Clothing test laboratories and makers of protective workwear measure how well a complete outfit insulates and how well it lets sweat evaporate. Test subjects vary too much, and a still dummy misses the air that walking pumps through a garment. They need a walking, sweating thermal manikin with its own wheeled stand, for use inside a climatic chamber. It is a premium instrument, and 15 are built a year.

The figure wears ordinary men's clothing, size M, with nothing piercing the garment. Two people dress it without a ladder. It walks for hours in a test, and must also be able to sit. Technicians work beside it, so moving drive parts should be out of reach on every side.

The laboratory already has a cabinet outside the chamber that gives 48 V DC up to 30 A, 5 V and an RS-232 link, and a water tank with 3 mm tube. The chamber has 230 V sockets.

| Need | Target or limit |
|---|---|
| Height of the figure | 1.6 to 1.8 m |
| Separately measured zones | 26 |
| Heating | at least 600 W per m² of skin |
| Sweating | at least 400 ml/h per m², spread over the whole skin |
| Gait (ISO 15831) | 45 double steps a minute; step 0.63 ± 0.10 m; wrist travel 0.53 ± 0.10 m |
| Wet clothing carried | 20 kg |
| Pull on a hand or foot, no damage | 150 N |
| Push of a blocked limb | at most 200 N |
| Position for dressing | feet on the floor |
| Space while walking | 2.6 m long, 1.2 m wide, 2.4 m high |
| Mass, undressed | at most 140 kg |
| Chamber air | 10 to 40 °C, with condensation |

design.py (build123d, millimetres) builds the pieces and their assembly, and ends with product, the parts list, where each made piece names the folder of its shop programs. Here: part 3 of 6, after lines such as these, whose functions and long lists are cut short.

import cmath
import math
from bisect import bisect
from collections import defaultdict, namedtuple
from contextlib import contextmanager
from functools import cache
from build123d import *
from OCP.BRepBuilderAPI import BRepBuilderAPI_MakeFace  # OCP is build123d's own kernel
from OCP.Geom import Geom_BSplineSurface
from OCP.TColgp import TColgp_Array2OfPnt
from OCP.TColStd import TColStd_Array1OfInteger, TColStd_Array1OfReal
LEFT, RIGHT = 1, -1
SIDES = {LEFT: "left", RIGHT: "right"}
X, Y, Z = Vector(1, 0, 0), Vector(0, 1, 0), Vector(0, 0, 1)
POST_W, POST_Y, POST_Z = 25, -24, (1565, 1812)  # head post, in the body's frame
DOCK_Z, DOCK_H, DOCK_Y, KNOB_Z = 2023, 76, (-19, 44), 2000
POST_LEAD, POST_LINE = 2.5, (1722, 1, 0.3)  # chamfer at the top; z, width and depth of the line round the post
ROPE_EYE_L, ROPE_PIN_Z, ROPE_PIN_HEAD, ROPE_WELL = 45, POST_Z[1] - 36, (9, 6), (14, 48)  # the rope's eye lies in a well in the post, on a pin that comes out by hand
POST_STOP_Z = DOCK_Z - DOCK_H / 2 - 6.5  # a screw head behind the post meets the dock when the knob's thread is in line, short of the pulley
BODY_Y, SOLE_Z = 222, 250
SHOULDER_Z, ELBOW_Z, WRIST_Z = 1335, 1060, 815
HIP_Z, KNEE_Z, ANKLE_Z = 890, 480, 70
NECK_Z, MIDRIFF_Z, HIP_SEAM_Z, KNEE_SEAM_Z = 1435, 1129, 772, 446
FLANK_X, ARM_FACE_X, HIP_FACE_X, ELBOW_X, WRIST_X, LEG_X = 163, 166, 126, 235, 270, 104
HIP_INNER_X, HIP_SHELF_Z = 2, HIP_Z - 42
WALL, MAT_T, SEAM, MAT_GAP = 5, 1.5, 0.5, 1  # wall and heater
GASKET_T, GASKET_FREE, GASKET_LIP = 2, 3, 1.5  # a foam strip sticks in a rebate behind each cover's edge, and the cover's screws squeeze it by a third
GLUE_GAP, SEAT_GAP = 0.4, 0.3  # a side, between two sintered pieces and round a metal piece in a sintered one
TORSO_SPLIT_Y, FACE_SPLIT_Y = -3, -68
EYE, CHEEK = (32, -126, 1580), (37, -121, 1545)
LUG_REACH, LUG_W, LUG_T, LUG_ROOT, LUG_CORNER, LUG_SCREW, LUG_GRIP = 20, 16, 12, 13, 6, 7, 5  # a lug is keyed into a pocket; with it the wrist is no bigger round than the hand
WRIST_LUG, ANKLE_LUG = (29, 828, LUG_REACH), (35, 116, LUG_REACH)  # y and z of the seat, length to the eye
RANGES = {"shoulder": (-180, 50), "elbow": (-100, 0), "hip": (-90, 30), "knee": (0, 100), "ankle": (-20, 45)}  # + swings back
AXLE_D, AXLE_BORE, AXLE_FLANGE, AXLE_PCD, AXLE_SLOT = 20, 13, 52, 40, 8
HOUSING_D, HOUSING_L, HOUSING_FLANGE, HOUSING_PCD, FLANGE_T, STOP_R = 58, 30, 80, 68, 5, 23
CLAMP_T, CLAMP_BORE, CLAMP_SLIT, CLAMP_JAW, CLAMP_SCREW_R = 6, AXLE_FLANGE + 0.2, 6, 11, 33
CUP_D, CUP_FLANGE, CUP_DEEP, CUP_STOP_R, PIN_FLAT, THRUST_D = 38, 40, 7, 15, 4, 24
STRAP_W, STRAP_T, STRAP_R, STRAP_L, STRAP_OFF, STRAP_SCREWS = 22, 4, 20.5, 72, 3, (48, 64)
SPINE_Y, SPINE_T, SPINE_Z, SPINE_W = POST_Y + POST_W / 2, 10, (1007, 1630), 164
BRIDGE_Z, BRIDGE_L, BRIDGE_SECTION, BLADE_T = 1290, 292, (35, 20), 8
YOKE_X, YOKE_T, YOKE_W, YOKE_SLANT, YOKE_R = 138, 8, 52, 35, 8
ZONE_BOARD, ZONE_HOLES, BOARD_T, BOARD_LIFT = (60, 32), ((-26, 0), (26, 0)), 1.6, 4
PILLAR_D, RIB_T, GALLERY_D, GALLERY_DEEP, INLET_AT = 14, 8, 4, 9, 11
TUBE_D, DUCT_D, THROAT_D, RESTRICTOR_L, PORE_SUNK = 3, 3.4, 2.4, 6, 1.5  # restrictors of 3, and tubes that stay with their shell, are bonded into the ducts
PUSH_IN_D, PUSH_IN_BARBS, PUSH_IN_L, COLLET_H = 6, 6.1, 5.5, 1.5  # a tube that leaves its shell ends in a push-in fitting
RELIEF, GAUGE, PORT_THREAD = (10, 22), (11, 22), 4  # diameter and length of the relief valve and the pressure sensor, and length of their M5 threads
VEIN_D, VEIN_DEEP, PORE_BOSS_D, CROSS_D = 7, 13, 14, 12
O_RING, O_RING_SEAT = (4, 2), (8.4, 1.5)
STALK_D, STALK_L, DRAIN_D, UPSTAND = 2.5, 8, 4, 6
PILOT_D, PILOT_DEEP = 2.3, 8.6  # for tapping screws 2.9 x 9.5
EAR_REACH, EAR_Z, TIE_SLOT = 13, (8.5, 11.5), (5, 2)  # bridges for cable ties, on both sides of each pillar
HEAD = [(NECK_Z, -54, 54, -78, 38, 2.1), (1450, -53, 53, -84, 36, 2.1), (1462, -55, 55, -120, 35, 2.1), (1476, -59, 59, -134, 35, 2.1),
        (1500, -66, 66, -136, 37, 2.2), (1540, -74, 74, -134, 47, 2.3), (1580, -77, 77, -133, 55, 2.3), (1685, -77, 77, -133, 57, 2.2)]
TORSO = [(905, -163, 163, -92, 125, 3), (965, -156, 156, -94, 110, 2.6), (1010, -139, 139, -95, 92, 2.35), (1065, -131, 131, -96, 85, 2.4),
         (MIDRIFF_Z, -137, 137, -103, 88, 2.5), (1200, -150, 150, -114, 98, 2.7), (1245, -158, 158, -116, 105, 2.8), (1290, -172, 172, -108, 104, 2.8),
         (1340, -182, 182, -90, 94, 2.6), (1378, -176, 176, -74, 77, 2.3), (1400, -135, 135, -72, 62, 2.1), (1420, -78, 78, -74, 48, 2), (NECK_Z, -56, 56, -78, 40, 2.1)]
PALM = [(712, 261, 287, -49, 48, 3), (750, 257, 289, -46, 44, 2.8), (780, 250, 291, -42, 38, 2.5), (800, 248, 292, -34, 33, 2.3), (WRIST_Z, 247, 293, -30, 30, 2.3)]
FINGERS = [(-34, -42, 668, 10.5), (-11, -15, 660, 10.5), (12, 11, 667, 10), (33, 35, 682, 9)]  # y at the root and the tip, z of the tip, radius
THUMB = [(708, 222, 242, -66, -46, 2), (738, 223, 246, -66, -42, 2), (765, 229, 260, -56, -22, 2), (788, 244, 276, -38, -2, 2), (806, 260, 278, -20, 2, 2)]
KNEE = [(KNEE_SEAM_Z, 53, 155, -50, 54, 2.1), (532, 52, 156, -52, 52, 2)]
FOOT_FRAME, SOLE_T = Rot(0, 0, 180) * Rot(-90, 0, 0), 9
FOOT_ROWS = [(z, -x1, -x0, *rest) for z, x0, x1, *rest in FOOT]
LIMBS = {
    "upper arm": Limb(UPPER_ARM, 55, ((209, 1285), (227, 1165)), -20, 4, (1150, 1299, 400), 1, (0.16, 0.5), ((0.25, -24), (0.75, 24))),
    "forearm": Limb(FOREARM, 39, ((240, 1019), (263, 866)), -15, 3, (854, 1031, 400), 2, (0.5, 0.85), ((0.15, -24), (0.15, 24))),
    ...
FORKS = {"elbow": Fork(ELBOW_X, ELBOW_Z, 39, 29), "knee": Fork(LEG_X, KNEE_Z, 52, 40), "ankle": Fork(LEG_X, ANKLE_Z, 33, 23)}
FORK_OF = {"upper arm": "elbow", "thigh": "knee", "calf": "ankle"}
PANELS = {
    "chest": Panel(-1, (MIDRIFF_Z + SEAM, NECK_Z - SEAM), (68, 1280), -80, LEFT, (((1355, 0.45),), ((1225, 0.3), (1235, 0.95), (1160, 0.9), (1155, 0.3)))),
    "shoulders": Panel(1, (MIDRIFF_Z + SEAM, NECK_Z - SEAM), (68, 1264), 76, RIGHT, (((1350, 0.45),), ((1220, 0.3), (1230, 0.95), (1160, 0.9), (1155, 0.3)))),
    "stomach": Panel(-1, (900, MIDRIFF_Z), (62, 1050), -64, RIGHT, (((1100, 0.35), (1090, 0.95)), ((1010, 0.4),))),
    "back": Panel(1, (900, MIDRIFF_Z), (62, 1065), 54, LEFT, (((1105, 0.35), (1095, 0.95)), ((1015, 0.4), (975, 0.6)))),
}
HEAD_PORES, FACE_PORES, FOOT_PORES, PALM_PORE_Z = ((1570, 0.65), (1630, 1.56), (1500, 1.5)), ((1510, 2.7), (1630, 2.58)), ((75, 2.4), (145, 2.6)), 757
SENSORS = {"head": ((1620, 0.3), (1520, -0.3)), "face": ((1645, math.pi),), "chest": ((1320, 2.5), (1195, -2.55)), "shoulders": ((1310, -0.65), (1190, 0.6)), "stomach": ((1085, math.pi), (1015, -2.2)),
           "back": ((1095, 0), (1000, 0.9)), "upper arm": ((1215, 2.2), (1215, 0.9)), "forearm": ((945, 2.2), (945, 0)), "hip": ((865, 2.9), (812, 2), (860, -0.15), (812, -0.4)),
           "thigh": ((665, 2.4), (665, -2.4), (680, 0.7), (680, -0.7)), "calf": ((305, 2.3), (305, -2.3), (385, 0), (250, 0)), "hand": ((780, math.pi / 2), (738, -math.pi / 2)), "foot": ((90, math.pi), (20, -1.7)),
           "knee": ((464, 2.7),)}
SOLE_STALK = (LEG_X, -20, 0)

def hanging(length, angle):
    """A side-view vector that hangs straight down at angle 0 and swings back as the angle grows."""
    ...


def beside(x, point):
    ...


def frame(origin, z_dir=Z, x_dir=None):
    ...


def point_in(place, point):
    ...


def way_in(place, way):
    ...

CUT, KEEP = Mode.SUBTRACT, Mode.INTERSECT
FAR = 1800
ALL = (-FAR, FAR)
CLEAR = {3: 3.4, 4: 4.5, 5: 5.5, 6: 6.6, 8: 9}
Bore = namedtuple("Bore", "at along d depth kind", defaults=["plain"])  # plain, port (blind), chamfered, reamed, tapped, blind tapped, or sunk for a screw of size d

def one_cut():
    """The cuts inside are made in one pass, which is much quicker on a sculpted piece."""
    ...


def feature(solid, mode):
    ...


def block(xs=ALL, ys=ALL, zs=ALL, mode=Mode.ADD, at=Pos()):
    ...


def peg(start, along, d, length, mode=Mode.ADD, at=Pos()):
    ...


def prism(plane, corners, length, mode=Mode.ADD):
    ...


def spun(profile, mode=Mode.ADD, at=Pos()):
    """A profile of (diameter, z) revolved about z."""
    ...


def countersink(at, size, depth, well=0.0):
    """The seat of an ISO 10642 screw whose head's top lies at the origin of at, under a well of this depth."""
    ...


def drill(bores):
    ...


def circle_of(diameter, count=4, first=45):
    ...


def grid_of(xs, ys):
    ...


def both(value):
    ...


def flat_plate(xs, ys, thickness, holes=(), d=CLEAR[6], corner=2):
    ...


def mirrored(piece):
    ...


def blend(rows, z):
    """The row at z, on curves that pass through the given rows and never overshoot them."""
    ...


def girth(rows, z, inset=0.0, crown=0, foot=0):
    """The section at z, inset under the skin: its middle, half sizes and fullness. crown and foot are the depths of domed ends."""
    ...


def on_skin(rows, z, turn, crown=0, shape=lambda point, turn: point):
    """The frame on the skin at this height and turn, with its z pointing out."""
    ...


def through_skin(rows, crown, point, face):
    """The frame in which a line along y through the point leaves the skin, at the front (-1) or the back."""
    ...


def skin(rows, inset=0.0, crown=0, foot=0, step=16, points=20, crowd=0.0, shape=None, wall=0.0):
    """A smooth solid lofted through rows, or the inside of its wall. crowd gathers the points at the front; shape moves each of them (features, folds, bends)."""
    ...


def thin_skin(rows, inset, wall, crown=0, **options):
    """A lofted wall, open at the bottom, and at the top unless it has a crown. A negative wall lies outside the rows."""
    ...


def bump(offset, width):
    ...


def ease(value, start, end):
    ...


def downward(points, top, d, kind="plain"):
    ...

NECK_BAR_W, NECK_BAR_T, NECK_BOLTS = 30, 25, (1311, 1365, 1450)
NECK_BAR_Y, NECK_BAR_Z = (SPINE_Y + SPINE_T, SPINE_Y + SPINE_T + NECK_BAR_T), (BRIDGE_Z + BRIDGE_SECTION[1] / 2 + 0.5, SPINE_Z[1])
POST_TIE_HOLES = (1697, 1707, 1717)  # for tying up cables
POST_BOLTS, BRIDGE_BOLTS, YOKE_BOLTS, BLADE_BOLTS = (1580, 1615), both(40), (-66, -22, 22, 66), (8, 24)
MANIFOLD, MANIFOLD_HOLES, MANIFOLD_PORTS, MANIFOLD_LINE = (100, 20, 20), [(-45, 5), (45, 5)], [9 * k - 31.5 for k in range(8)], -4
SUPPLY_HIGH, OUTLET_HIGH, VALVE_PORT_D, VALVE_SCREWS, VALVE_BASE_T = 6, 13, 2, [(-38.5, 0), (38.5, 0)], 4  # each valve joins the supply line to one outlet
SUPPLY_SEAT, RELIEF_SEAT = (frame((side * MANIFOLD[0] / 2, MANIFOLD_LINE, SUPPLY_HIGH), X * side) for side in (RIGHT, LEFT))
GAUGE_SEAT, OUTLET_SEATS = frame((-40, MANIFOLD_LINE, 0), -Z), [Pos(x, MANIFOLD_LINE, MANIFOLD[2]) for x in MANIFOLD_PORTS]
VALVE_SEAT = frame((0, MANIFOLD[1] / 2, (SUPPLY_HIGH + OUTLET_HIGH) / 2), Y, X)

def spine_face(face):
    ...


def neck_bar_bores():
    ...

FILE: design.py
@cache
def make_neck_bar():
    with BuildPart() as neck:
        block(both(NECK_BAR_W / 2), NECK_BAR_Y, NECK_BAR_Z)
        drill(neck_bar_bores())
    return neck.part


BRIDGE_Y = (SPINE_Y + SPINE_T, SPINE_Y + SPINE_T + BRIDGE_SECTION[0])
BRIDGE_BORES = [*(Bore((x, BRIDGE_Y[1], 0), (0, -1, 0), CLEAR[6], BRIDGE_SECTION[0]) for x in BRIDGE_BOLTS),
                *(Bore((side * BRIDGE_L / 2, y, 0), (-side, 0, 0), 6, 14, "blind tapped") for side, y in grid_of(SIDES, BLADE_BOLTS))]
POST_BORES = [*(Bore((0, -POST_W / 2, z), (0, 1, 0), 8.4, POST_W) for z in POST_BOLTS), Bore((0, 0, POST_Z[1]), (0, 0, -1), *ROPE_WELL, "port"),
              *(Bore((0, face * POST_W / 2, ROPE_PIN_Z), (0, -face, 0), d, (POST_W - ROPE_WELL[0]) / 2 + 1, kind) for face, d, kind in ((1, 6.1, "plain"), (-1, 6, "tapped"))),
              Bore((-POST_W / 2, 0, KNOB_Z - SOLE_Z), (1, 0, 0), 8, 15, "blind tapped"),
              Bore((0, POST_W / 2, POST_STOP_Z - SOLE_Z), (0, -1, 0), 8, 15, "blind tapped"), *(Bore((-POST_W / 2, 0, z), (1, 0, 0), 5, POST_W) for z in POST_TIE_HOLES)]
MANIFOLD_BORES = [*(Bore((side * MANIFOLD[0] / 2, MANIFOLD_LINE, SUPPLY_HIGH), (-side, 0, 0), 4, MANIFOLD[0] / 2) for side in SIDES),
                  *(Bore((x, MANIFOLD_LINE, MANIFOLD[2]), (0, 0, -1), TUBE_D + 0.1, MANIFOLD[2] - OUTLET_HIGH + 1.5, "port") for x in MANIFOLD_PORTS), *downward(MANIFOLD_HOLES, MANIFOLD[2], CLEAR[3]),
                  *(Bore((x, MANIFOLD[1] / 2, z), (0, -1, 0), VALVE_PORT_D, MANIFOLD[1] / 2 - MANIFOLD_LINE, "port") for x, z in grid_of(MANIFOLD_PORTS, (SUPPLY_HIGH, OUTLET_HIGH))),
                  *(Bore(tuple(point_in(VALVE_SEAT, screw)), (0, -1, 0), 3, 7.5, "blind tapped") for screw in VALVE_SCREWS),
                  *(Bore(tuple(seat.position), tuple(way_in(seat, -Z)), PUSH_IN_D, PUSH_IN_L, "port") for seat in (SUPPLY_SEAT, *OUTLET_SEATS)),
                  *(Bore(tuple(seat.position), tuple(way_in(seat, -Z)), 5, 2 * PORT_THREAD, "blind tapped") for seat in (RELIEF_SEAT, GAUGE_SEAT))]


@cache
def make_shoulder_bridge():
    with BuildPart() as bridge:
        block(both(BRIDGE_L / 2), BRIDGE_Y, both(BRIDGE_SECTION[1] / 2))
        drill(BRIDGE_BORES)
    return bridge.part


BLADE_BORES = downward(circle_of(HOUSING_PCD), BLADE_T, 4, "tapped") + downward([(y, BRIDGE_Z - SHOULDER_Z) for y in BLADE_BOLTS], BLADE_T, CLEAR[6])


@cache
def make_shoulder_blade():
    with BuildPart() as blade:
        peg((0, 0, 0), Z, HOUSING_FLANGE, BLADE_T)
        flat_plate(BRIDGE_Y, (BRIDGE_Z - SHOULDER_Z - BRIDGE_SECTION[1] / 2, 0), BLADE_T, corner=3)
        peg((0, 0, 0), Z, HOUSING_D + 0.4, BLADE_T, CUT)
        drill(BLADE_BORES)
    return blade.part


@cache
def make_head_post():
    with BuildPart() as post:
        block(both(POST_W / 2), both(POST_W / 2), POST_Z)
        chamfer(post.edges().group_by(Axis.Z)[-1], POST_LEAD)
        with BuildSketch(Plane.XY.offset(POST_LINE[0])):
            Rectangle(2 * POST_W, 2 * POST_W)
            Rectangle(POST_W - 2 * POST_LINE[2], POST_W - 2 * POST_LINE[2], mode=CUT)
        extrude(amount=POST_LINE[1] / 2, both=True, mode=CUT)
        drill(POST_BORES)
    return post.part


@cache
def make_manifold():
    with BuildPart() as manifold:
        block(both(MANIFOLD[0] / 2), both(MANIFOLD[1] / 2), (0, MANIFOLD[2]))
        with one_cut():
            drill(MANIFOLD_BORES)
    return manifold.part


@cache
def make_valve_bank():
    with BuildPart() as bank:
        flat_plate(both(42), both(8), VALVE_BASE_T, VALVE_SCREWS, CLEAR[3])
        for x in MANIFOLD_PORTS:
            block(both(3.75), both(7), (VALVE_BASE_T - 1, 26), at=Pos(x, 0))
        block(both(34), both(4), (24, 30))
        with one_cut():
            drill(downward(grid_of(MANIFOLD_PORTS, both((OUTLET_HIGH - SUPPLY_HIGH) / 2)), VALVE_BASE_T, VALVE_PORT_D))
    return bank.part


YOKE_TOP = SPINE_Z[0] - YOKE_T - HIP_Z  # its underside, over the hip axis
YOKE_TIE, YOKE_TIE_D = (58, YOKE_W / 2 - 8), 6  # holes for cable ties
YOKE_BORES = [*(Bore((side * (YOKE_X + YOKE_T), y, z), (-side, 0, 0), CLEAR[4], YOKE_T) for side in SIDES for y, z in circle_of(AXLE_PCD)),
              *(Bore((x, SPINE_Y + SPINE_T / 2, YOKE_TOP + YOKE_T), (0, 0, -1), CLEAR[5], YOKE_T) for x in YOKE_BOLTS),
              *(Bore((x, YOKE_TIE[1], YOKE_TOP + YOKE_T), (0, 0, -1), YOKE_TIE_D, YOKE_T) for x in both(YOKE_TIE[0]))]


@cache
def make_hip_yoke():
    with BuildPart() as yoke:
        with BuildSketch(Plane.XZ):
            for grow, mode in ((YOKE_T, Mode.ADD), (0, CUT)):
                lean = grow * math.tan(math.pi / 8)
                half = [(YOKE_X + grow, 0), (YOKE_X + grow, YOKE_TOP - YOKE_SLANT + lean), (YOKE_X - YOKE_SLANT + lean, YOKE_TOP + grow)]
                with BuildSketch(mode=mode) as arch:
                    Polygon(*half, *((-x, z) for x, z in half[::-1]), align=None)
                    fillet(arch.vertices().filter_by_position(Axis.Y, 1, FAR), YOKE_R + grow)
        extrude(amount=YOKE_W / 2, both=True)
        for side in SIDES:
            peg((side * YOKE_X, 0, 0), X * side, YOKE_W, YOKE_T)
        peg((-FAR, 0, 0), X, AXLE_BORE, 2 * FAR, CUT)
        drill(YOKE_BORES)
    return yoke.part


@cache
def make_board(size, holes):
    with BuildPart() as board:
        block(both(size[0] / 2), both(size[1] / 2), (0, BOARD_T))
        drill(downward(holes, BOARD_T, 3.2))
    return board.part


NOSE = [(1508, 0, 15), (1516, 4, 15), (1523, 18, 15), (1531, 24, 13), (1545, 18, 10.5), (1565, 9, 8.5), (1584, 2, 8), (1596, 0, 8)]  # z, height, width
HEAD_CROWN, HEAD_SCREW_ZS, FACE_Z, FACE_SCREWS = 82, (1475, 1597), (NECK_Z + 9, 1700), ((-53, 1592), (53, 1592), (-34, 1482), (34, 1482))
HIP_SPIGOT, KNEE_SPIGOT, WRIST_SPIGOT = (92, 0, 120, 96), (LEG_X, 2, 60, 72), (WRIST_X, -6, 26, 32)  # x, y, width, depth
SOLE_SCREWS, SHORT_INSERT_L, INSERT_L, LONG_INSERT_L = ((LEG_X, 42), (LEG_X, -110)), 4, 6, 8
KNUCKLE_Z, HAND_SPLIT_X, HAND_BACK_Z, CORE_R, TAIL_R = 725, 273, (696, 808), 3.5, 3  # the back of the hand is bonded on over its heater, and a hand is changed whole
WRIST_SCREW_SEATS, WRIST_GRIP = [frame((WRIST_X + out * WRIST_SPIGOT[2] / 2, WRIST_SPIGOT[1], WRIST_Z + 5), X * out) for out in SIDES], 8  # two screws hold the hand's spigot
SOLE_DRAINS, PALM_DRAIN = ((LEG_X, 22), (LEG_X, -160)), ((269, 0.5, 725), (-1, 0, -0.8))


def face_hollows(point, turn):
    socket = 7 * bump(abs(point.X) - EYE[0], 18) * bump(point.Z - EYE[2], 13)
    jaw = 13 * bump(abs(point.X) - 44, 20) * bump(point.Z - 1488, 26) * ease(point.Z, 1450, 1470)
    return point + Y * (socket + jaw) * ease(-math.cos(turn), 0.2, 0.7)


def face_features(point, turn):
    x, z = point.X, point.Z
    _, height, width = blend(NOSE, z)
    lips = 5 * bump(x, 19) * bump(z - 1504, 6) + 4.5 * bump(x, 16) * bump(z - 1492, 5) - 2.2 * bump(x, 26) * bump(z - 1497.5, 3)
    brow_and_chin = 2.5 * bump(x, 50) * bump(z - 1601, 8) + 3 * bump(x, 20) * bump(z - 1471, 8)
    return face_hollows(point, turn) - Y * (height * bump(x, width) + lips + brow_and_chin) * ease(-math.cos(turn), 0.2, 0.7)


def insert_hole(at, along, size=4, length=INSERT_L):
    peg(at, along, size + 1, length + 2, CUT)


def pore(mouth, depth, d=GALLERY_D):
    """A restrictor's seat and its shoulder, and the duct behind them."""
    seat = PORE_SUNK + RESTRICTOR_L
    spun([(0, 4), (DUCT_D, 4), (DUCT_D, -seat), (THROAT_D, -seat), (THROAT_D, -seat - 1), (d, -seat - 1), (d, -depth), (0, -depth)], CUT, mouth)


def vein_of(source, mouths):
    """A line of tubes from pore to pore, laid after the mat. Each stretch: its start, its end in the middle of a boss, and the pore there."""
    ends = [point_in(mouth, Z * -VEIN_DEEP) for mouth in mouths]
    return list(zip([Vector(source), *ends], ends, mouths))


@cache
def pore_boss(grow):
    """It stands free behind its pore, so that the mat goes over it, and its round end meets a tube squarely from any side."""
    r = PORE_BOSS_D / 2 + grow
    with BuildPart(mode=Mode.PRIVATE) as boss:
        with BuildSketch(Plane.XZ):
            with BuildLine():
                Polyline((0, -VEIN_DEEP - r), (0, 2), (r, 2), (r, -VEIN_DEEP))
                RadiusArc((r, -VEIN_DEEP), (0, -VEIN_DEEP - r), r)
            make_face()
        revolve()
    return boss.part


def vein_walls(veins, grow=0.0):
    """Takes the pores' bosses out of a hollow or, grown, out of its mat."""
    for *_, mouth in veins:
        feature(mouth * pore_boss(grow), CUT)


def tube_socket(middle, toward):
    out = (toward - middle).normalized()
    peg(middle + out, out, DUCT_D, PORE_BOSS_D / 2 + 1, CUT)


def vein_bores(veins):
    """Every bore is straight and under five diameters deep, so that a drill clears it of powder."""
    for start, end, mouth in veins:
        pore(mouth, VEIN_DEEP + 2.5)
        tube_socket(start, end)
        tube_socket(end, start)

def sensor_spots(zone):
    if zone == "foot":
        return [FOOT_FRAME * on_skin(FOOT_ROWS, *spot) for spot in SENSORS[zone]]
    if zone == "sole":
        return [frame(SOLE_STALK, -Z)]
    rows, crown = LIMBS[zone][:2] if zone in LIMBS else (TORSO, 0) if zone in PANELS else {"hand": (PALM, 0), "knee": (KNEE, FORKS["knee"].ball)}.get(zone, (HEAD, HEAD_CROWN))
    return [on_skin(rows, *spot, crown) for spot in SENSORS[zone]]


def sensor_holes(*zones):
    for zone in zones:
        for spot in sensor_spots(zone):
            peg((0, 0, 2), -Z, STALK_D + 2 * SEAT_GAP, WALL + 4, CUT, spot)


HEAD_INLET, FACE_INLET, FOOT_INLET, PALM_INLET = (28, 16, 1530), (-17, -94, 1497), (LEG_X + 8, -45, 34), (HAND_SPLIT_X - 4.5, -9, 776)  # where the feed tubes come from


def head_veins():
    left, right = ([on_skin(HEAD, z, side * turn, HEAD_CROWN) for z, turn in HEAD_PORES] for side in SIDES)
    return (first := vein_of(HEAD_INLET, left)) + vein_of(first[0][1], right)


def face_veins():
    return vein_of(FACE_INLET, [on_skin(HEAD, z, side * turn, HEAD_CROWN, face_features) for (z, turn), side in grid_of(FACE_PORES, (RIGHT, LEFT))])


def head_walls(grow=0.0):
    block(zs=(1668 - grow, FAR), mode=CUT)  # collar round the post
    for z in HEAD_SCREW_ZS:
        peg((0, NECK_BAR_Y[1], z), Y, PILLAR_D + 2 * grow, 80, CUT)
    for x, z in FACE_SCREWS:
        block((x - math.copysign(7 + grow, x), 2 * x), (-200, FACE_SPLIT_Y + 10 + grow), (z - 7 - grow, z + 7 + grow), CUT)  # walls the screw's well right out to the skin
    vein_walls(head_veins() + face_veins(), grow)


@cache
def whole_head():
    with BuildPart() as room:
        add(skin(HEAD, WALL, HEAD_CROWN, step=10, points=28, crowd=0.4, shape=face_hollows))
        with one_cut():
            head_walls()
    with BuildPart() as head:
        add(skin(HEAD, 0, HEAD_CROWN, step=4, points=56, crowd=0.65, shape=face_features))
        add(room.part, mode=CUT, clean=False)
        with one_cut():
            vein_bores(head_veins() + face_veins())
            sensor_holes("head", "face")
    return head.part


@cache
def face_seam(width):
    """A gap round the face, which bears on its four screw bosses."""
    with BuildPart(mode=Mode.PRIVATE) as gap:
        block(both(100), (-200, FACE_SPLIT_Y), FACE_Z)
        block(ys=(-FAR, FACE_SPLIT_Y - width), zs=(FACE_Z[0] + width, FAR), mode=CUT)
        for x, z in FACE_SCREWS:
            peg((x, 0, z), -Y, 10, 100, CUT)
    return gap.part


@cache
def make_head():
    with BuildPart() as head:
        add(whole_head(), clean=False)
        with one_cut():
            block(ys=(-FAR, FACE_SPLIT_Y), zs=FACE_Z, mode=CUT)
            block(both(POST_W / 2 + SEAT_GAP), (POST_Y - POST_W / 2 - SEAT_GAP, SPINE_Y + SEAT_GAP), (1660, FAR), CUT)
            for z in HEAD_SCREW_ZS:
                countersink(frame((0, NECK_BAR_Y[1] + 8, z), Y), 4, 9, 80)
            for x, z in FACE_SCREWS:
                insert_hole((x, FACE_SPLIT_Y, z), Y)
    return head.part


FACE_PORTS = ((EYE, 30, 20.4), (CHEEK, 23, 12.4))  # place, spot face, hole


@cache
def make_face_shell():
    with BuildPart() as face:
        add(whole_head(), clean=False)
        block(ys=(-FAR, FACE_SPLIT_Y), zs=FACE_Z, mode=KEEP)
        add([frame((side * x, y, z), Y) * Solid.make_cylinder(pad / 2 + 2, 12) for side, ((x, y, z), pad, _) in grid_of(SIDES, FACE_PORTS)], clean=False)
        feature(face_seam(SEAM), CUT)
        feature(face_rebate(), CUT)
        with one_cut():
            for side, ((x, y, z), pad, hole) in grid_of(SIDES, FACE_PORTS):
                spun([(0, 14), (pad - 3, 14), (pad - 3, 0), (hole, 0), (hole, -7), (pad, -7), (pad, -27), (0, -27)], CUT, frame((side * x, y, z), -Y))
            for x, z in FACE_SCREWS:
                countersink(frame((x, FACE_SPLIT_Y - 10, z), -Y), 4, 11, 70)
    return face.part


def shared(first, second):
    with BuildPart(mode=Mode.PRIVATE) as both_of:
        add(first, clean=False)
        add(second, mode=KEEP, clean=False)
    return both_of.part


@cache
def face_rebate():
    return shared(skin(HEAD, GASKET_LIP, HEAD_CROWN, step=10, points=28, crowd=0.4, shape=face_hollows), face_seam(GASKET_T))


@cache
def make_face_seal():
    return shared(whole_head(), face_rebate())


def hub_seat(panel, side):
    """The top of a boss beside each pillar, from which tubes lead to that side's pores and to the other hub."""
    return frame((side * (panel.pillar[0] - INLET_AT), panel.deck, panel.pillar[1]), Y * -panel.face)


def hub_middle(panel, side):
    return point_in(hub_seat(panel, side), Z * -GALLERY_DEEP)


def hub_ports(panel):
    """A shell's inlet, and in the upper two the outlet to the face or head."""
    return [hub_seat(panel, side) for side in (panel.inlet, -panel.inlet)[: 1 + (panel.z[0] > MIDRIFF_Z)]]


def panel_veins(panel):
    return [stretch for side, spots in grid_of(SIDES, panel.veins)
            for stretch in vein_of(hub_middle(panel, side), [on_skin(TORSO, z, side * (turn if panel.face > 0 else math.pi - turn)) for z, turn in spots])]


def torso_walls(grow=0.0):
    for panel in PANELS.values():
        x, z = panel.pillar
        for side in SIDES:
            peg((side * x, spine_face(panel.face), z), Y * panel.face, PILLAR_D + 2 + 2 * grow, 200, CUT)
            peg((0, 0, 0), -Z, PORE_BOSS_D + 2 * grow, 60, CUT, hub_seat(panel, side))
        vein_walls(panel_veins(panel), grow)


def torso_rim(lift=0.0):
    """Leaves room for the thighs when seated."""
    prism(Plane.YZ.offset(-200), [(y, z + lift) for y, z in ((-200, 800), (200, 800), (200, 918), (-20, 931), (-48, 986), (-200, 986))], 400, CUT)


@cache
def whole_torso():
    keyholes = [(side * (ARM_FACE_X - 7 + CLAMP_T / 2), 0, SHOULDER_Z - CLAMP_SCREW_R) for side in SIDES]  # a hex key reaches each shoulder's clamp screw
    with BuildPart() as room:
        add(skin(TORSO, WALL, points=28, step=14))
        block(both(FLANK_X - 3.5), mode=KEEP)
        with one_cut():
            torso_walls()
            for side, keyhole in zip(SIDES, keyholes):
                peg(keyhole, Y * -side, 9, 100, CUT)
    with BuildPart() as torso:
        add(skin(TORSO, points=28, step=14))
        block(both(FLANK_X), mode=KEEP)
        add(room.part, mode=CUT, clean=False)
        with one_cut():
            torso_rim()
            peg((-200, 0, SHOULDER_Z), X, HOUSING_FLANGE + 2, 400, CUT)
            for side, keyhole in zip(SIDES, keyholes):
                peg(keyhole, Y * -side, 4, 100, CUT)
    return torso.part


def water_port(seat):
    """The seat of a push-in fitting, and the duct under it."""
    d, floor = PUSH_IN_D + GLUE_GAP, -GALLERY_DEEP - 2.5
    spun([(0, 1), (d, 1), (d, -PUSH_IN_L), (GALLERY_D + 0.4, -PUSH_IN_L), (GALLERY_D + 0.4, floor), (0, floor)], CUT, seat)


def sweat_gallery(keel, length):
    """A straight channel in a limb's rib: a tube plugs into its inlet, ducts lead from it to the pores, and an outlet feeds the next shell."""
    peg((INLET_AT, 0, -GALLERY_DEEP), X, GALLERY_D, length - 2 * INLET_AT, CUT, keel)
    for along in (INLET_AT, length - INLET_AT):
        water_port(keel * Pos(along, 0))


@cache
def torso_rebate():
    """Along the flanks in the front shells, and round midriff and neck in the upper ones."""
    with BuildPart(mode=Mode.PRIVATE) as gap:
        block(both(200), (TORSO_SPLIT_Y - GASKET_T, TORSO_SPLIT_Y))
        for z in (MIDRIFF_Z, NECK_Z - GASKET_T):
            block(both(250), both(200), (z, z + GASKET_T))
    return shared(skin(TORSO, GASKET_LIP, points=28, step=14), gap.part)


def torso_shell(name):
    panel, rebate = PANELS[name], torso_rebate()
    with BuildPart() as shell:
        add(whole_torso(), clean=False)
        block(ys=(TORSO_SPLIT_Y - SEAM * (panel.face < 0), panel.face * FAR), zs=panel.z, mode=KEEP)
        if name != "back":
            feature(rebate, CUT)
        with one_cut():
            for side in SIDES:
                countersink(frame((side * panel.pillar[0], spine_face(panel.face) + 8 * panel.face, panel.pillar[1]), Y * panel.face), 4, 9, 150)
                peg((0, 0, -GALLERY_DEEP - 3), Z, GALLERY_D + 1, 5.5, CUT, hub_seat(panel, side))  # the sockets meet in this chamber
                tube_socket(hub_middle(panel, side), hub_middle(panel, -side))
            for seat in hub_ports(panel):
                water_port(seat)
            vein_bores(panel_veins(panel))
            sensor_holes(name)
    return shell.part


# Each gasket strip: the shell that it sticks to, and its x and z from and to
TORSO_SEALS = {"Neck seal": ("chest", ALL, (SHOULDER_Z, FAR)), "Chest seal": ("chest", ALL, (MIDRIFF_Z, SHOULDER_Z)), "Nape seal": ("shoulders", ALL, (SHOULDER_Z, FAR)),
               "Waist seal": ("shoulders", ALL, (MIDRIFF_Z, SHOULDER_Z)), "Left flank seal": ("stomach", (0, FAR), (0, MIDRIFF_Z)), "Right flank seal": ("stomach", (-FAR, 0), (0, MIDRIFF_Z))}


@cache
def torso_gaskets():
    return shared(whole_torso(), torso_rebate())


@cache
def make_torso_seal(name):
    shell, xs, zs = TORSO_SEALS[name]
    with BuildPart() as seal:
        add(torso_gaskets(), clean=False)
        block(xs, (TORSO_SPLIT_Y, PANELS[shell].face * FAR), zs, KEEP)
    return seal.part


@cache
def make_chest():
    return torso_shell("chest")


@cache
def make_shoulders():
    return torso_shell("shoulders")


@cache
def make_stomach():
    return torso_shell("stomach")


@cache
def make_back():
    return torso_shell("back")


def limb_keel(limb):
    """The rib's frame (x down the limb, z toward the lid) and its length."""
    (x0, z0), (x1, z1) = limb.keel
    return frame((x0, limb.deck, z0), Y, (x1 - x0, 0, z1 - z0)), math.hypot(x1 - x0, z1 - z0)


def board_seats(limb):
    keel, length = limb_keel(limb)
    return [keel * Pos(length / 2 + (k - (limb.boards - 1) / 2) * (ZONE_BOARD[0] + 2), 0, BOARD_LIFT) for k in range(limb.boards)]


def cross_seats(limb):
    """Where the cross posts meet the lid."""
    keel, length = limb_keel(limb)
    return [point_in(keel, (share * length, offset, limb.split - limb.deck)) for share, offset in limb.crosses]


def limb_pores(limb, face):
    """The mouths in the front (-1) or in the lid: first those of the cross posts, then those of the rib."""
    keel, length = limb_keel(limb)
    in_rib = [point_in(keel, (share * length, 0)) for share in limb.pores if face < 0]
    return [through_skin(limb.rows, limb.crown, point, face) for point in cross_seats(limb) + in_rib]


def lug_seat(name):
    x, (y, z, _) = {"forearm": (WRIST_X, WRIST_LUG), "calf": (LEG_X, ANKLE_LUG)}[name]
    return frame((x - LUG_T / 2, y, z), X, Y)


LUG_SCREW_SEAT = frame((-LUG_SCREW, 0, -LUG_GRIP), -Z)


def lug_pocket(name):
    """The screw draws the lug against one wall of its pocket."""
    with BuildSketch(Plane(lug_seat(name))) as outline:
        RectangleRounded(2 * (LUG_ROOT + SEAT_GAP), LUG_W + 2 * SEAT_GAP, LUG_CORNER + SEAT_GAP)
    feature(extrude(outline.sketch, LUG_T + GLUE_GAP, mode=Mode.PRIVATE), CUT)
    countersink(lug_seat(name) * LUG_SCREW_SEAT, 4, LUG_GRIP + 1, 30)


def tongue_walls(fork, grow=0.0):
    for side in SIDES:
        block((fork.x + side * (fork.half - CUP_DEEP - grow), side * FAR), zs=(fork.z - 26 - grow, FAR), mode=CUT)


def wire_slot(x, width, z, turns, grow=0.0):
    fan = [1j * z, *(1j * z - hanging(150, turn) for turn in (turns[0] - 2 * grow, sum(turns) / 2, turns[1] + 2 * grow))]
    prism(Plane.YZ.offset(x - width / 2 - grow), [(p.real, p.imag) for p in fan], width + 2 * grow, CUT)


def tongue_slot(name, grow=0.0):
    wire_slot(FORKS[name].x, 22, FORKS[name].z, [turn - 0.15 * sum(RANGES[name]) for turn in both(62)], grow)


def tongue(name):
    """Flat cheeks with seats for the bearing cups, and a slot for the wires."""
    fork = FORKS[name]
    for side in SIDES:
        cheek = fork.x + side * fork.half
        block((cheek, side * FAR), both(fork.ball + 12), (fork.z - STRAP_R - 1.5, FAR), CUT)
        peg((cheek, 0, fork.z), X * -side, CUP_D + 2 * SEAT_GAP, CUP_DEEP + 6, CUT)
    tongue_slot(name)


def fork_walls(fork, grow=0.0):
    for side in SIDES:
        block((fork.x + side * (fork.half + STRAP_OFF - 9 - grow), side * FAR), both(STRAP_W / 2 + 4 + grow), (-FAR, fork.z + STRAP_L + 4 + grow), CUT)


FORK_RIMS = {"elbow": (26, 12), "knee": (14, 30), "ankle": (22, 32)}  # a socket's rim over the axis, at front and back


def socket(name, grow=0.0):
    """The room in which the next link's ball turns."""
    fork, folded, (front, back) = FORKS[name], max(RANGES[name], key=abs), FORK_RIMS[name]
    slope = (back - front) / (2 * fork.ball)
    prism(Plane.YZ, [(-150, -200), (150, -200), *((y, fork.z + (front + back) / 2 + slope * y + grow) for y in (150, -150))], 400, CUT)
    feature(Pos(fork.x, 0, fork.z) * Solid.make_sphere(fork.ball + 2 + grow), CUT)
    if abs(folded) > 90:
        spun([(0, -4), (2 * (fork.ball + grow) + 5, -4), (2 * (fork.ball + grow) + 56, -150), (0, -150)], CUT, Pos(fork.x, 0, fork.z) * Rot(folded, 0, 0))


def fork_end(name):
    """The socket, and recesses for the straps."""
    fork = FORKS[name]
    socket(name)
    for side in SIDES:
        seat = fork.x + side * (fork.half + STRAP_OFF)
        block((seat, side * FAR), both(STRAP_W / 2 + SEAT_GAP), (-FAR, fork.z + STRAP_L + 0.5), CUT)
        for height in STRAP_SCREWS:
            insert_hole((seat, 0, fork.z + height), X * -side)


def spigot(sizes, z0, z1, grow=0.0, mode=Mode.ADD):
    x, y, width, depth = sizes
    with BuildSketch(Plane((x, y, z0))) as outline:
        RectangleRounded(width + 2 * grow, depth + 2 * grow, 0.45 * min(width, depth) + grow)
    feature(extrude(outline.sketch, z1 - z0, mode=Mode.PRIVATE), mode)


def gutter(sizes, floor):
    """Sweat that gets in at a wire slot runs down the wall to this floor. An upstand keeps it out of the next shell, and it drains at front and back."""
    x, y, _, depth = sizes
    spigot(sizes, floor - WALL - 8, floor + UPSTAND)
    with one_cut():
        spigot(sizes, floor - WALL - 9, floor + UPSTAND + 1, -4, CUT)
        for face in SIDES:
            peg((x, y + face * (depth / 2 + 2), floor + DRAIN_D / 2 - 0.5), Y * face, DRAIN_D, 60, CUT)


HIP_SLOT = (34, 20, HIP_Z, (-62, 46))  # for the wires, under the torso's rim


@cache
def pillar(grow):
    """A lid's screw pillar, with a tie bridge on either side."""
    with BuildPart(mode=Mode.PRIVATE) as post:
        peg((0, 0, -110), Z, PILLAR_D + 2 * grow, 260)
        with BuildSketch(Plane.XY.offset(EAR_Z[0])):
            Rectangle(10 + 2 * grow, 2 * (EAR_REACH + grow))
            with Locations(*grid_of([0], both(EAR_REACH - 4.5))):
                Rectangle(*TIE_SLOT, mode=CUT)
        extrude(amount=EAR_Z[1] - EAR_Z[0])
    return post.part


def limb_walls(name, grow=0.0):
    """Takes the rib, pillars, cross posts, board bosses and thick walls out of a limb's hollow or, grown, out of its mats."""
    limb = LIMBS[name]
    keel, length = limb_keel(limb)
    block((0, length), both(RIB_T / 2 + grow), (-100, 0), CUT, keel)
    for along in (0, length):
        feature(keel * Pos(along, 0) * pillar(2 * grow), CUT)
    for along in (INLET_AT, length - INLET_AT):
        peg((along, 0, 0), -Z, PUSH_IN_D + 4 + 2 * grow, 100, CUT, keel)
    for share, offset in limb.crosses:
        block(both(RIB_T / 2 + grow), (0, offset), (-90, VEIN_D / 2 - GALLERY_DEEP + grow), CUT, keel * Pos(share * length, 0))
        peg((share * length, offset, -110), Z, CROSS_D + 2 * grow, 260, CUT, keel)
    for seat, (x, y) in grid_of(board_seats(limb), ZONE_HOLES):
        peg((x, y, 0), -Z, 7, BOARD_LIFT + 1, CUT, seat)
    if name in FORK_OF:
        fork_walls(FORKS[FORK_OF[name]], grow)
    if name == "upper arm":
        block((0, ARM_FACE_X + LONG_INSERT_L + 3 + grow), zs=(limb.lid[1] + 4 - grow, FAR), mode=CUT)
        block((0, ARM_FACE_X + 3 + grow), mode=CUT)
    elif name == "forearm":
        tongue_walls(FORKS["elbow"], grow)
        block(zs=(0, WRIST_Z + 8 + grow), mode=CUT)
        block(ys=(WRIST_LUG[0] - LUG_ROOT - 3 - grow, FAR), zs=(0, WRIST_LUG[1] + LUG_W / 2 + WALL + grow), mode=CUT)
    elif name == "hip":
        block((-FAR, 6 + grow), mode=CUT)
        block(zs=(0, HIP_SEAM_Z + WALL + DRAIN_D * grow), mode=CUT)
        block((HIP_FACE_X - 10 - grow, FAR), zs=(HIP_Z - 47 - grow, FAR), mode=CUT)
        peg((HIP_FACE_X, 0, HIP_Z), -X, HOUSING_D + 12, 23, CUT)
        block((0, 36), both(3.5), both(5), CUT, Pos(0, 0, HIP_Z))  # the wires are tied to this, on the axis
    elif name == "thigh":
        block(zs=(HIP_SEAM_Z - 8 - grow, FAR), mode=CUT)
    else:
        block(zs=(KNEE_SEAM_Z - 8 - grow, FAR), mode=CUT)
        block(ys=(-LUG_ROOT - 3 - grow, 100), zs=(-LUG_W / 2 - WALL - 30 * grow, LUG_W / 2 + WALL + grow), mode=CUT, at=Pos(0, *ANKLE_LUG[:2]))


LOFT_STEPS = {"upper arm": 12, "forearm": 10, "hip": 16, "thigh": 16, "calf": 16}


def limb_body(name):
    """A limb's skin round its hollow."""
    limb = LIMBS[name]
    with BuildPart(mode=Mode.PRIVATE) as room:
        add(skin(limb.rows, WALL, limb.crown))
        with one_cut():
            limb_walls(name)
    add(skin(limb.rows, 0, limb.crown, step=LOFT_STEPS[name]))
    add(room.part, mode=CUT, clean=False)


def limb_ducts(name):
    """A limb's sweat ducts, and the holes for its sensors."""
    limb = LIMBS[name]
    keel, length = limb_keel(limb)
    front, crosses = limb_pores(limb, -1), len(limb.crosses)
    sweat_gallery(keel, length)
    for mouth in front[:crosses] + limb_pores(limb, 1):
        pore(mouth, abs(mouth.position.Y - limb.split))
    for mouth in front[crosses:]:
        pore(mouth, limb.deck - GALLERY_DEEP - mouth.position.Y, DUCT_D)
    for share, offset in limb.crosses:
        peg((share * length, 0, -GALLERY_DEEP), Y * offset, DUCT_D, abs(offset), CUT, keel)
    sensor_holes(name)


@cache
def whole_upper_arm():
    with BuildPart() as arm:
        limb_body("upper arm")
        with one_cut():
            limb_ducts("upper arm")
            block((0, ARM_FACE_X), mode=CUT)
            peg((ARM_FACE_X, 0, SHOULDER_Z), X, AXLE_D, LONG_INSERT_L + 4, CUT)
            for y, z in circle_of(AXLE_PCD, first=0):
                insert_hole((ARM_FACE_X, y, SHOULDER_Z + z), X, length=LONG_INSERT_L)
            fork_end("elbow")
    return arm.part


@cache
def whole_forearm():
    with BuildPart() as arm:
        limb_body("forearm")
        with one_cut():
            limb_ducts("forearm")
            tongue("elbow")
            spigot(WRIST_SPIGOT, WRIST_Z - 1, WRIST_Z + 9, GLUE_GAP, CUT)
            peg((WRIST_X - WRIST_SPIGOT[2] / 2 - 2, 6, WRIST_Z + 7.5 + DRAIN_D / 2), -X, DRAIN_D, 20, CUT)  # drain; the hand's spigot is the upstand
            lug_pocket("forearm")
            for seat in WRIST_SCREW_SEATS:
                countersink(seat * Pos(0, 0, WRIST_GRIP), 3, WRIST_GRIP, 8)
    return arm.part


@cache
def whole_hip():
    with BuildPart() as hip:
        limb_body("hip")
        gutter(HIP_SPIGOT, HIP_SEAM_Z + WALL)
        with one_cut():
            limb_ducts("hip")
            block((-FAR, HIP_INNER_X), mode=CUT)
            block((HIP_FACE_X, FAR), zs=(HIP_SHELF_Z, FAR), mode=CUT)
            peg((HIP_FACE_X, 0, HIP_Z), -X, HOUSING_D + 2 * SEAT_GAP, 25, CUT)
            block(both(TIE_SLOT[1] / 2), both(4), both(TIE_SLOT[0] / 2), CUT, Pos(28, 0, HIP_Z))
            for y, z in circle_of(HOUSING_PCD):
                insert_hole((HIP_FACE_X, y, HIP_Z + z), -X)
            wire_slot(*HIP_SLOT)
    return hip.part


@cache
def whole_thigh():
    with BuildPart() as thigh:
        limb_body("thigh")
        with one_cut():
            limb_ducts("thigh")
            spigot(HIP_SPIGOT, HIP_SEAM_Z - 9, HIP_SEAM_Z + 1, GLUE_GAP, CUT)
            fork_end("knee")
    return thigh.part


@cache
def whole_calf():
    with BuildPart() as calf:
        limb_body("calf")
        with one_cut():
            limb_ducts("calf")
            spigot(KNEE_SPIGOT, KNEE_SEAM_Z - 9, KNEE_SEAM_Z + 1, GLUE_GAP, CUT)
            fork_end("ankle")
            lug_pocket("calf")
    return calf.part


WHOLE = {"upper arm": whole_upper_arm, "forearm": whole_forearm, "hip": whole_hip, "thigh": whole_thigh, "calf": whole_calf}


def lid_window(limb, grow=0.0, mode=Mode.ADD):
    block((-100 - grow, limb.lid[2] + grow), (limb.split - grow, 200 + grow), (limb.lid[0] - grow, limb.lid[1] + grow), mode)


@cache
def lid_seam(name, width):
    """A gap round a lid, which bears on its pillars and cross posts."""
    limb = LIMBS[name]
    with BuildPart(mode=Mode.PRIVATE) as gap:
        lid_window(limb)
        block((-FAR, limb.lid[2] - width), (limb.split + width, FAR), (limb.lid[0] + width, limb.lid[1] - width), CUT)
        for x, z, d in [*((x, z, PILLAR_D) for x, z in limb.keel), *((x, z, CROSS_D) for x, _, z in cross_seats(limb))]:
            peg((x, limb.split - 1, z), Y, d + 1, width + 2, CUT)
    return gap.part


@cache
def lid_rebate(name):
    return shared(skin(LIMBS[name].rows, GASKET_LIP, LIMBS[name].crown), lid_seam(name, GASKET_T))


def limb_shell(name):
    limb = LIMBS[name]
    with BuildPart() as shell:
        add(WHOLE[name](), clean=False)
        with one_cut():
            lid_window(limb, mode=CUT)
            for x, z in limb.keel:
                insert_hole((x, limb.split, z), -Y)
            for seat in cross_seats(limb):
                peg(seat, -Y, *O_RING_SEAT, CUT)
            for seat, (x, y) in grid_of(board_seats(limb), ZONE_HOLES):
                peg((x, y, 0), -Z, PILOT_D, PILOT_DEEP, CUT, seat)
    return shell.part


@cache
def lid_blank(name):
    with BuildPart(mode=Mode.PRIVATE) as blank:
        add(WHOLE[name](), clean=False)
        lid_window(LIMBS[name], mode=KEEP)
    return blank.part


def limb_lid(name):
    limb, seam, rebate = LIMBS[name], lid_seam(name, SEAM), lid_rebate(name)
    with BuildPart() as lid:
        add(lid_blank(name), clean=False)
        feature(rebate, CUT)
        with one_cut():
            feature(seam, CUT)
            for x, z in limb.keel:
                countersink(frame((x, limb.split + 10, z), Y), 4, 11, 120)
    return lid.part


@cache
def make_lid_seal(side, name):
    return shared(lid_blank(name), lid_rebate(name)) if side == LEFT else mirrored(make_lid_seal(LEFT, name))


@cache
def make_knee():
    fork = FORKS["knee"]
    with BuildPart() as room:
        add(skin(KNEE, WALL, fork.ball, step=10))
        with one_cut():
            tongue_walls(fork)
            block(zs=(0, KNEE_SEAM_Z + WALL), mode=CUT)
    with BuildPart() as knee:
        add(skin(KNEE, 0, fork.ball, step=10))
        add(room.part, mode=CUT, clean=False)
        with one_cut():
            tongue("knee")
            sensor_holes("knee")
        gutter(KNEE_SPIGOT, KNEE_SEAM_Z + WALL)
    return knee.part


def finger_rows():
    for root_y, tip_y, tip_z, r in FINGERS:
        joints = ((tip_z, 260, tip_y, r - 2.5), ((tip_z + KNUCKLE_Z) / 2, 271, (root_y + tip_y) / 2, r - 0.8), (KNUCKLE_Z, 274, root_y, r), (752, 273, 0.9 * root_y, r - 2))
        yield [(z, x - k, x + k, y - k, y + k, 2) for z, x, y, k in joints]


def palm_pores():
    """The two ends of a cross post, in the palm and in the back of the hand."""
    _, x0, x1, y0, y1, _ = blend(PALM, PALM_PORE_Z)
    return [frame((x, (y0 + y1) / 2, PALM_PORE_Z), X * out) for x, out in ((x0, -1), (x1, 1))]


@cache
def hand_hollow(r):
    """The inside of the palm, and a core of this radius down each finger and the thumb."""
    with BuildPart(mode=Mode.PRIVATE) as room:
        add(skin(PALM, WALL, foot=18, step=7))
        for rows, top in [*((rows, KNUCKLE_Z + 8) for rows in finger_rows()), (THUMB, 792)]:
            heights = [rows[0][0] + 7 + (top - rows[0][0] - 7) * k / 6 for k in range(7)]
            middles = [(z, *girth(rows, z)[:2]) for z in heights]
            add(skin([(z, x - r, x + r, y - r, y + r, 2) for z, x, y in middles], step=8, points=8), clean=False)
        block(zs=(HAND_BACK_Z[1] - 3, FAR), mode=CUT)
    return room.part


@cache
def whole_hand():
    palm, back = palm_pores()
    feed = Vector(PALM_INLET[0], palm.position.Y, PALM_PORE_Z) - PALM_INLET
    with BuildPart() as room:
        add(hand_hollow(CORE_R), clean=False)
        with one_cut():
            peg((0, 0, 0), -Z, CROSS_D, 50, CUT, palm)
            peg(PALM_INLET, feed, VEIN_D, feed.length, CUT)
    with BuildPart() as hand:
        add(skin(PALM, foot=18, step=7))
        add([*(skin(rows, foot=9, step=4, points=10) for rows in finger_rows()), skin(THUMB, foot=11, step=5, points=12)], clean=False)
        spigot(WRIST_SPIGOT, WRIST_Z - 1, WRIST_Z + 8 + UPSTAND)
        add(room.part, mode=CUT, clean=False)
        with one_cut():
            spigot(WRIST_SPIGOT, HAND_BACK_Z[1] - 4, WRIST_Z + 9 + UPSTAND, -4, CUT)
            for mouth in (palm, back):
                pore(mouth, abs(mouth.position.X - HAND_SPLIT_X))
            peg(PALM_INLET, feed, DUCT_D, feed.length, CUT)
            peg(*PALM_DRAIN, DRAIN_D, 16, CUT)
            sensor_holes("hand")
            for seat in WRIST_SCREW_SEATS:
                insert_hole(seat.position, way_in(seat, -Z), 3, SHORT_INSERT_L)
    return hand.part


@cache
def make_left_hand():
    with BuildPart() as hand:
        add(whole_hand(), clean=False)
        block((HAND_SPLIT_X, FAR), zs=HAND_BACK_Z, mode=CUT)
    return hand.part


@cache
def make_left_hand_back():
    with BuildPart() as back:
        add(whole_hand(), clean=False)
        block((HAND_SPLIT_X, FAR), zs=(HAND_BACK_Z[0] + GLUE_GAP, HAND_BACK_Z[1] - GLUE_GAP), mode=KEEP)
    return back.part


@cache
def make_right_hand_back():
    return mirrored(make_left_hand_back())


def foot_skin(inset=0.0):
    return FOOT_FRAME * skin(FOOT_ROWS, inset, 42, 34, step=10)


def foot_veins():
    spots = [*((z, -turn) for z, turn in FOOT_PORES), *FOOT_PORES[::-1]]
    return vein_of(FOOT_INLET, [FOOT_FRAME * on_skin(FOOT_ROWS, *spot) for spot in spots])


def foot_walls(grow=0.0):
    fork = FORKS["ankle"]
    for side in SIDES:
        block((fork.x + side * (fork.half - CUP_DEEP - grow), side * FAR), (-50 - grow, FAR), (fork.z - 27 - grow, FAR), CUT)
    for x, y in SOLE_SCREWS:
        peg((x, y, 0), Z, PILLAR_D - 2 + 2 * grow, 100, CUT)
    vein_walls(foot_veins(), grow)


@cache
def whole_foot():
    fork = FORKS["ankle"]
    with BuildPart() as room:
        add(foot_skin(WALL))
        with one_cut():
            block(zs=(-FAR, WALL), mode=CUT)
            foot_walls()
    with BuildPart() as foot:
        add(foot_skin())
        add(Pos(fork.x, 0, fork.z) * Rot(0, 90, 0) * Solid.make_sphere(fork.ball), clean=False)
        block(zs=(-FAR, 0), mode=CUT)
        add(room.part, mode=CUT, clean=False)
        with one_cut():
            block((fork.x - 14, fork.x + 14), both(17), (45, fork.z + 16), CUT)
            tongue("ankle")
            vein_bores(foot_veins())
            sensor_holes("foot", "sole")
    return foot.part


@cache
def make_left_foot():
    with BuildPart() as foot:
        add(whole_foot(), clean=False)
        with one_cut():
            block(zs=(-FAR, SOLE_T), mode=CUT)
            for x, y in SOLE_SCREWS:
                insert_hole((x, y, SOLE_T), Z)
    return foot.part


@cache
def make_left_sole():
    with BuildPart() as sole:
        add(whole_foot(), clean=False)
        block(zs=(-FAR, SOLE_T), mode=KEEP)
        with one_cut():
            for x, y in SOLE_SCREWS:
                countersink(frame((x, y, 3), -Z), 4, 8, 4)
            drill(downward(SOLE_DRAINS, SOLE_T, DRAIN_D))
    return sole.part


# A zone's sensor is 0.05 mm nickel wire, laid to and fro over its whole outer skin and buried in the epoxy coat, so it reads the zone's mean.
# Its ends are soldered to the mat's two-pole stalks, which are potted into the wall. Like the coat, the wire is left undrawn
SENSOR_PITCH = 10


def stalks(*zones):
    add([spot * Pos(0, 0, -STALK_L) * Solid.make_cylinder(STALK_D / 2, STALK_L) for zone in zones for spot in sensor_spots(zone)], clean=False)


def lining(rows, zones, crown=0, **options):
    add(thin_skin(rows, WALL, MAT_T, crown, **options), clean=False)
    stalks(*zones)


@cache
def limb_lining(name):
    with BuildPart() as mat:
        lining(LIMBS[name].rows, [name], LIMBS[name].crown)
        with one_cut():
            limb_walls(name, MAT_GAP)
            if name in FORK_OF:
                socket(FORK_OF[name], 2 * MAT_GAP)
            elif name == "hip":
                wire_slot(*HIP_SLOT, MAT_GAP)
            else:
                tongue_slot("elbow", MAT_GAP)
                block(zs=(0, WRIST_Z + 8 + DRAIN_D), mode=CUT)
    return mat.part


def limb_heater(name, face):
    with BuildPart() as mat:
        add(limb_lining(name), clean=False)
        lid_window(LIMBS[name], *((-GASKET_T - SEAM, KEEP) if face > 0 else (1.5 * MAT_GAP, CUT)))
    return mat.part


@cache
def make_knee_heater():
    with BuildPart() as mat:
        lining(KNEE, ["knee"], FORKS["knee"].ball, step=10)
        with one_cut():
            tongue_walls(FORKS["knee"], MAT_GAP)
            block(zs=(0, KNEE_SEAM_Z + WALL + DRAIN_D), mode=CUT)
            tongue_slot("knee", MAT_GAP)
    return mat.part


@cache
def torso_lining():
    with BuildPart() as mat:
        lining(TORSO, PANELS, points=28, step=14)
        block(both(FLANK_X - 7), mode=KEEP)
        with one_cut():
            torso_walls(MAT_GAP)
            torso_rim(3 * MAT_GAP)
            block(ys=both(YOKE_W / 2 + 3), zs=(0, SPINE_Z[0] - 10), mode=CUT)
    return mat.part


def torso_heater(name):
    panel = PANELS[name]
    with BuildPart() as mat:
        add(torso_lining(), clean=False)
        block(ys=(TORSO_SPLIT_Y + panel.face * 2 * MAT_GAP, panel.face * FAR), zs=(panel.z[0] + 2 * MAT_GAP, panel.z[1] - 2 * MAT_GAP), mode=KEEP)
    return mat.part


@cache
def head_lining():
    with BuildPart() as mat:
        lining(HEAD, ("head", "face"), HEAD_CROWN, step=10, points=28, crowd=0.4, shape=face_hollows)
        with one_cut():
            head_walls(MAT_GAP)
    return mat.part


@cache
def make_head_heater():
    with BuildPart() as mat:
        add(head_lining(), clean=False)
        block(ys=(FACE_SPLIT_Y + 2 * MAT_GAP, FAR), zs=(NECK_Z + 2 * MAT_GAP, FAR), mode=KEEP)
    return mat.part


@cache
def make_face_heater():
    with BuildPart() as mat:
        add(head_lining(), clean=False)
        block(ys=(-FAR, FACE_SPLIT_Y - 2 * MAT_GAP), zs=(FACE_Z[0] + 2 * MAT_GAP, FAR), mode=KEEP)
        with one_cut():
            for side, ((x, y, z), pad, _) in grid_of(SIDES, FACE_PORTS):
                peg((side * x, y - 20, z), Y, pad + 4 + 2 * MAT_GAP, 45, CUT)
    return mat.part


@cache
def make_left_foot_heater():
    with BuildPart() as mat:
        add(foot_skin(WALL))
        stalks("foot")
        add(foot_skin(WALL + MAT_T), mode=CUT, clean=False)
        with one_cut():
            foot_walls(MAT_GAP)
            block(ys=both(FORKS["ankle"].ball), zs=(ANKLE_Z - 20, FAR), mode=CUT)
            block(zs=(-FAR, SOLE_T + MAT_GAP), mode=CUT)
    return mat.part


@cache
def make_left_sole_heater():
    with BuildPart() as mat:
        add(foot_skin(WALL + SEAM))
        block(zs=(WALL, WALL + MAT_T), mode=KEEP)
        stalks("sole")
        drill(downward(SOLE_SCREWS, SOLE_T, PILLAR_D) + downward(SOLE_DRAINS, SOLE_T, DRAIN_D + 2 * MAT_GAP))
    return mat.part


@cache
def make_right_sole_heater():
    return mirrored(make_left_sole_heater())

@cache
def make_left_hand_heater():
    """A glove liner, with a rolled tail for each finger and the thumb. The tails slide into their cores in heat-conducting paste."""
    with BuildPart() as mat:
        add(hand_hollow(TAIL_R), clean=False)
        stalks("hand")
        add(skin(PALM, WALL + MAT_T, foot=18, step=7), mode=CUT, clean=False)
        peg((0, 0, 0), -Z, CROSS_D + 2 * MAT_GAP, 50, CUT, palm_pores()[0])
        peg(*PALM_DRAIN, DRAIN_D + MAT_GAP, 16, CUT)
    return mat.part


@cache
def make_right_hand_heater():
    return mirrored(make_left_hand_heater())


@cache
def make_chest_heater():
    return torso_heater("chest")


@cache
def make_shoulders_heater():
    return torso_heater("shoulders")


@cache
def make_stomach_heater():
    return torso_heater("stomach")


@cache
def make_back_heater():
    return torso_heater("back")


@cache
def make_left_upper_arm():
    return limb_shell("upper arm")


@cache
def make_left_upper_arm_lid():
    return limb_lid("upper arm")


@cache
def make_left_upper_arm_heater():
    return limb_heater("upper arm", -1)


@cache
def make_left_upper_arm_lid_heater():
    return limb_heater("upper arm", 1)


@cache
def make_left_forearm():
    return limb_shell("forearm")


@cache
def make_left_forearm_lid():
    return limb_lid("forearm")


@cache
def make_left_forearm_heater():
    return limb_heater("forearm", -1)


@cache
def make_left_forearm_lid_heater():
    return limb_heater("forearm", 1)


@cache
def make_left_hip():
    return limb_shell("hip")


@cache
def make_left_hip_lid():
    return limb_lid("hip")


@cache
def make_left_hip_heater():
    return limb_heater("hip", -1)


@cache
def make_left_hip_lid_heater():
    return limb_heater("hip", 1)


@cache
def make_left_thigh():
    return limb_shell("thigh")


@cache
def make_left_thigh_lid():
    return limb_lid("thigh")


@cache
def make_left_thigh_heater():
    return limb_heater("thigh", -1)


@cache
def make_left_thigh_lid_heater():
    return limb_heater("thigh", 1)


@cache
def make_left_calf():
    return limb_shell("calf")


@cache
def make_left_calf_lid():
    return limb_lid("calf")


@cache
def make_left_calf_heater():
    return limb_heater("calf", -1)


@cache
def make_left_calf_lid_heater():
    return limb_heater("calf", 1)


@cache
def make_right_upper_arm():
    return mirrored(make_left_upper_arm())


@cache
def make_right_upper_arm_lid():
    return mirrored(make_left_upper_arm_lid())


@cache
def make_right_upper_arm_heater():
    return mirrored(make_left_upper_arm_heater())


@cache
def make_right_upper_arm_lid_heater():
    return mirrored(make_left_upper_arm_lid_heater())


@cache
def make_right_forearm():
    return mirrored(make_left_forearm())


@cache
def make_right_forearm_lid():
    return mirrored(make_left_forearm_lid())


@cache
def make_right_forearm_heater():
    return mirrored(make_left_forearm_heater())


@cache
def make_right_forearm_lid_heater():
    return mirrored(make_left_forearm_lid_heater())


@cache
def make_right_hip():
    return mirrored(make_left_hip())


@cache
def make_right_hip_lid():
    return mirrored(make_left_hip_lid())


@cache
def make_right_hip_heater():
    return mirrored(make_left_hip_heater())


@cache
def make_right_hip_lid_heater():
    return mirrored(make_left_hip_lid_heater())


@cache
def make_right_thigh():
    return mirrored(make_left_thigh())


@cache
def make_right_thigh_lid():
    return mirrored(make_left_thigh_lid())


@cache
def make_right_thigh_heater():
    return mirrored(make_left_thigh_heater())


@cache
def make_right_thigh_lid_heater():
    return mirrored(make_left_thigh_lid_heater())


@cache
def make_right_calf():
    return mirrored(make_left_calf())


@cache
def make_right_calf_lid():
    return mirrored(make_left_calf_lid())


@cache
def make_right_calf_heater():
    return mirrored(make_left_calf_heater())


@cache
def make_right_calf_lid_heater():
    return mirrored(make_left_calf_lid_heater())


@cache
def make_right_hand():
    return mirrored(make_left_hand())


@cache
def make_right_foot():
    return mirrored(make_left_foot())


@cache
def make_right_sole():
    return mirrored(make_left_sole())


@cache
def make_right_foot_heater():
    return mirrored(make_left_foot_heater())


CLOTH_T, BELT_Z, CROTCH_Z, CUFF_Z, HEM_Z = 1.5, (955, 1005), 735, 846, 66
CUFF_W, HEM_W, INSTEP_Z, INSTEP_R, HEEL_ARCH_W = 30, 42, 95, 60, 80
POCKET_Z, POCKET_TURN, COLLAR_POINT = (1052, 1215), 2.77, ((54, 1355), (88, 1397), (30, 1391))
# Each panel: the link in whose frame it is drawn, and the link that carries it
CLOTH_PANELS = {"armhole": ("upper arm", "upper arm"), "sleeve": ("upper arm", "forearm"), "cuff": ("upper arm", "forearm"), "seat": ("torso", "torso"), "seam": ("thigh", "thigh"), "leg": ("thigh", "calf"), "hem": ("thigh", "calf")}
TRUNK = [(BELT_Z[0], -161, 161, -98, 117, 2.68), (BELT_Z[1], -149, 149, -101, 103, 2.4), (1035, -148, 148, -112, 104, 2.4), (MIDRIFF_Z, -157, 157, -124, 106, 2.7), (1200, -161, 161, -129, 110, 2.9),
         (1245, -168, 168, -128, 113, 2.9), (1290, -181, 181, -119, 111, 2.9), (1340, -190, 190, -102, 101, 2.7), (1382, -185, 185, -86, 83, 2.4), (1406, -141, 141, -82, 67, 2.1), (1426, -82, 82, -83, 53, 2), (1432, -72, 72, -84, 50, 2)]
COLLAR = [(1410, -112, 112, -100, 68, 2), (1432, -82, 82, -92, 55, 2), (1460, -63, 63, -90, 44, 2.1)]
SLEEVE = [(CUFF_Z, 235.5, 296.5, -35.5, 35.5, 2.25), (880, 223, 301, -42, 42, 2.15), (930, 205, 302, -50, 54, 2.1), (1000, 190, 295, -53, 56, 2.1), (ELBOW_Z, 181, 289, -55, 56, 2.1), (1150, 173, 281, -58, 59, 2.1),
          (1220, 166, 273, -60, 60, 2.1), (1280, 150, 264, -61, 61, 2.1), (1398, 122, 249, -61, 61, 2.2)]
SEAT = [(CROTCH_Z, 5, 186, -98, 98, 2.3), (780, -25, 184, -101, 108, 2.4), (840, -95, 181, -102, 121, 2.7), (900, -150, 174, -101, 132, 3), TRUNK[0]]
TROUSER = [(HEM_Z, 42, 168, -88, 70, 2.1), (140, 42, 167, -76, 62, 2.1), (260, 38, 171, -66, 78, 2.1), (370, 34, 174, -68, 82, 2.1), (KNEE_Z, 30, 176, -74, 78, 2.1), (600, 20, 180, -84, 84, 2.2), SEAT[0]]


def cloth(rows, shape, crown=0, step=12, points=28):
    add(thin_skin(rows, 0, CLOTH_T, crown, step=step, points=points, shape=shape), clean=False)


def folds(point, turn, depth):
    """Soft slanting creases, which only stand outward."""
    z = point.Z
    wave = math.sin(z / 14 + 2.6 * math.sin(turn + z / 90)) * (0.55 + 0.45 * math.sin(z / 47 + 2 * turn)) + 0.7 * math.sin(5 * turn + z / 70)
    return point + Vector(math.sin(turn), math.cos(turn), 0) * depth * (wave + 1.7) / 3.4


def bent(point, z, angle):
    return beside(point.X, 1j * z + complex(point.Y, point.Z - z) * cmath.rect(1, math.radians(angle)))
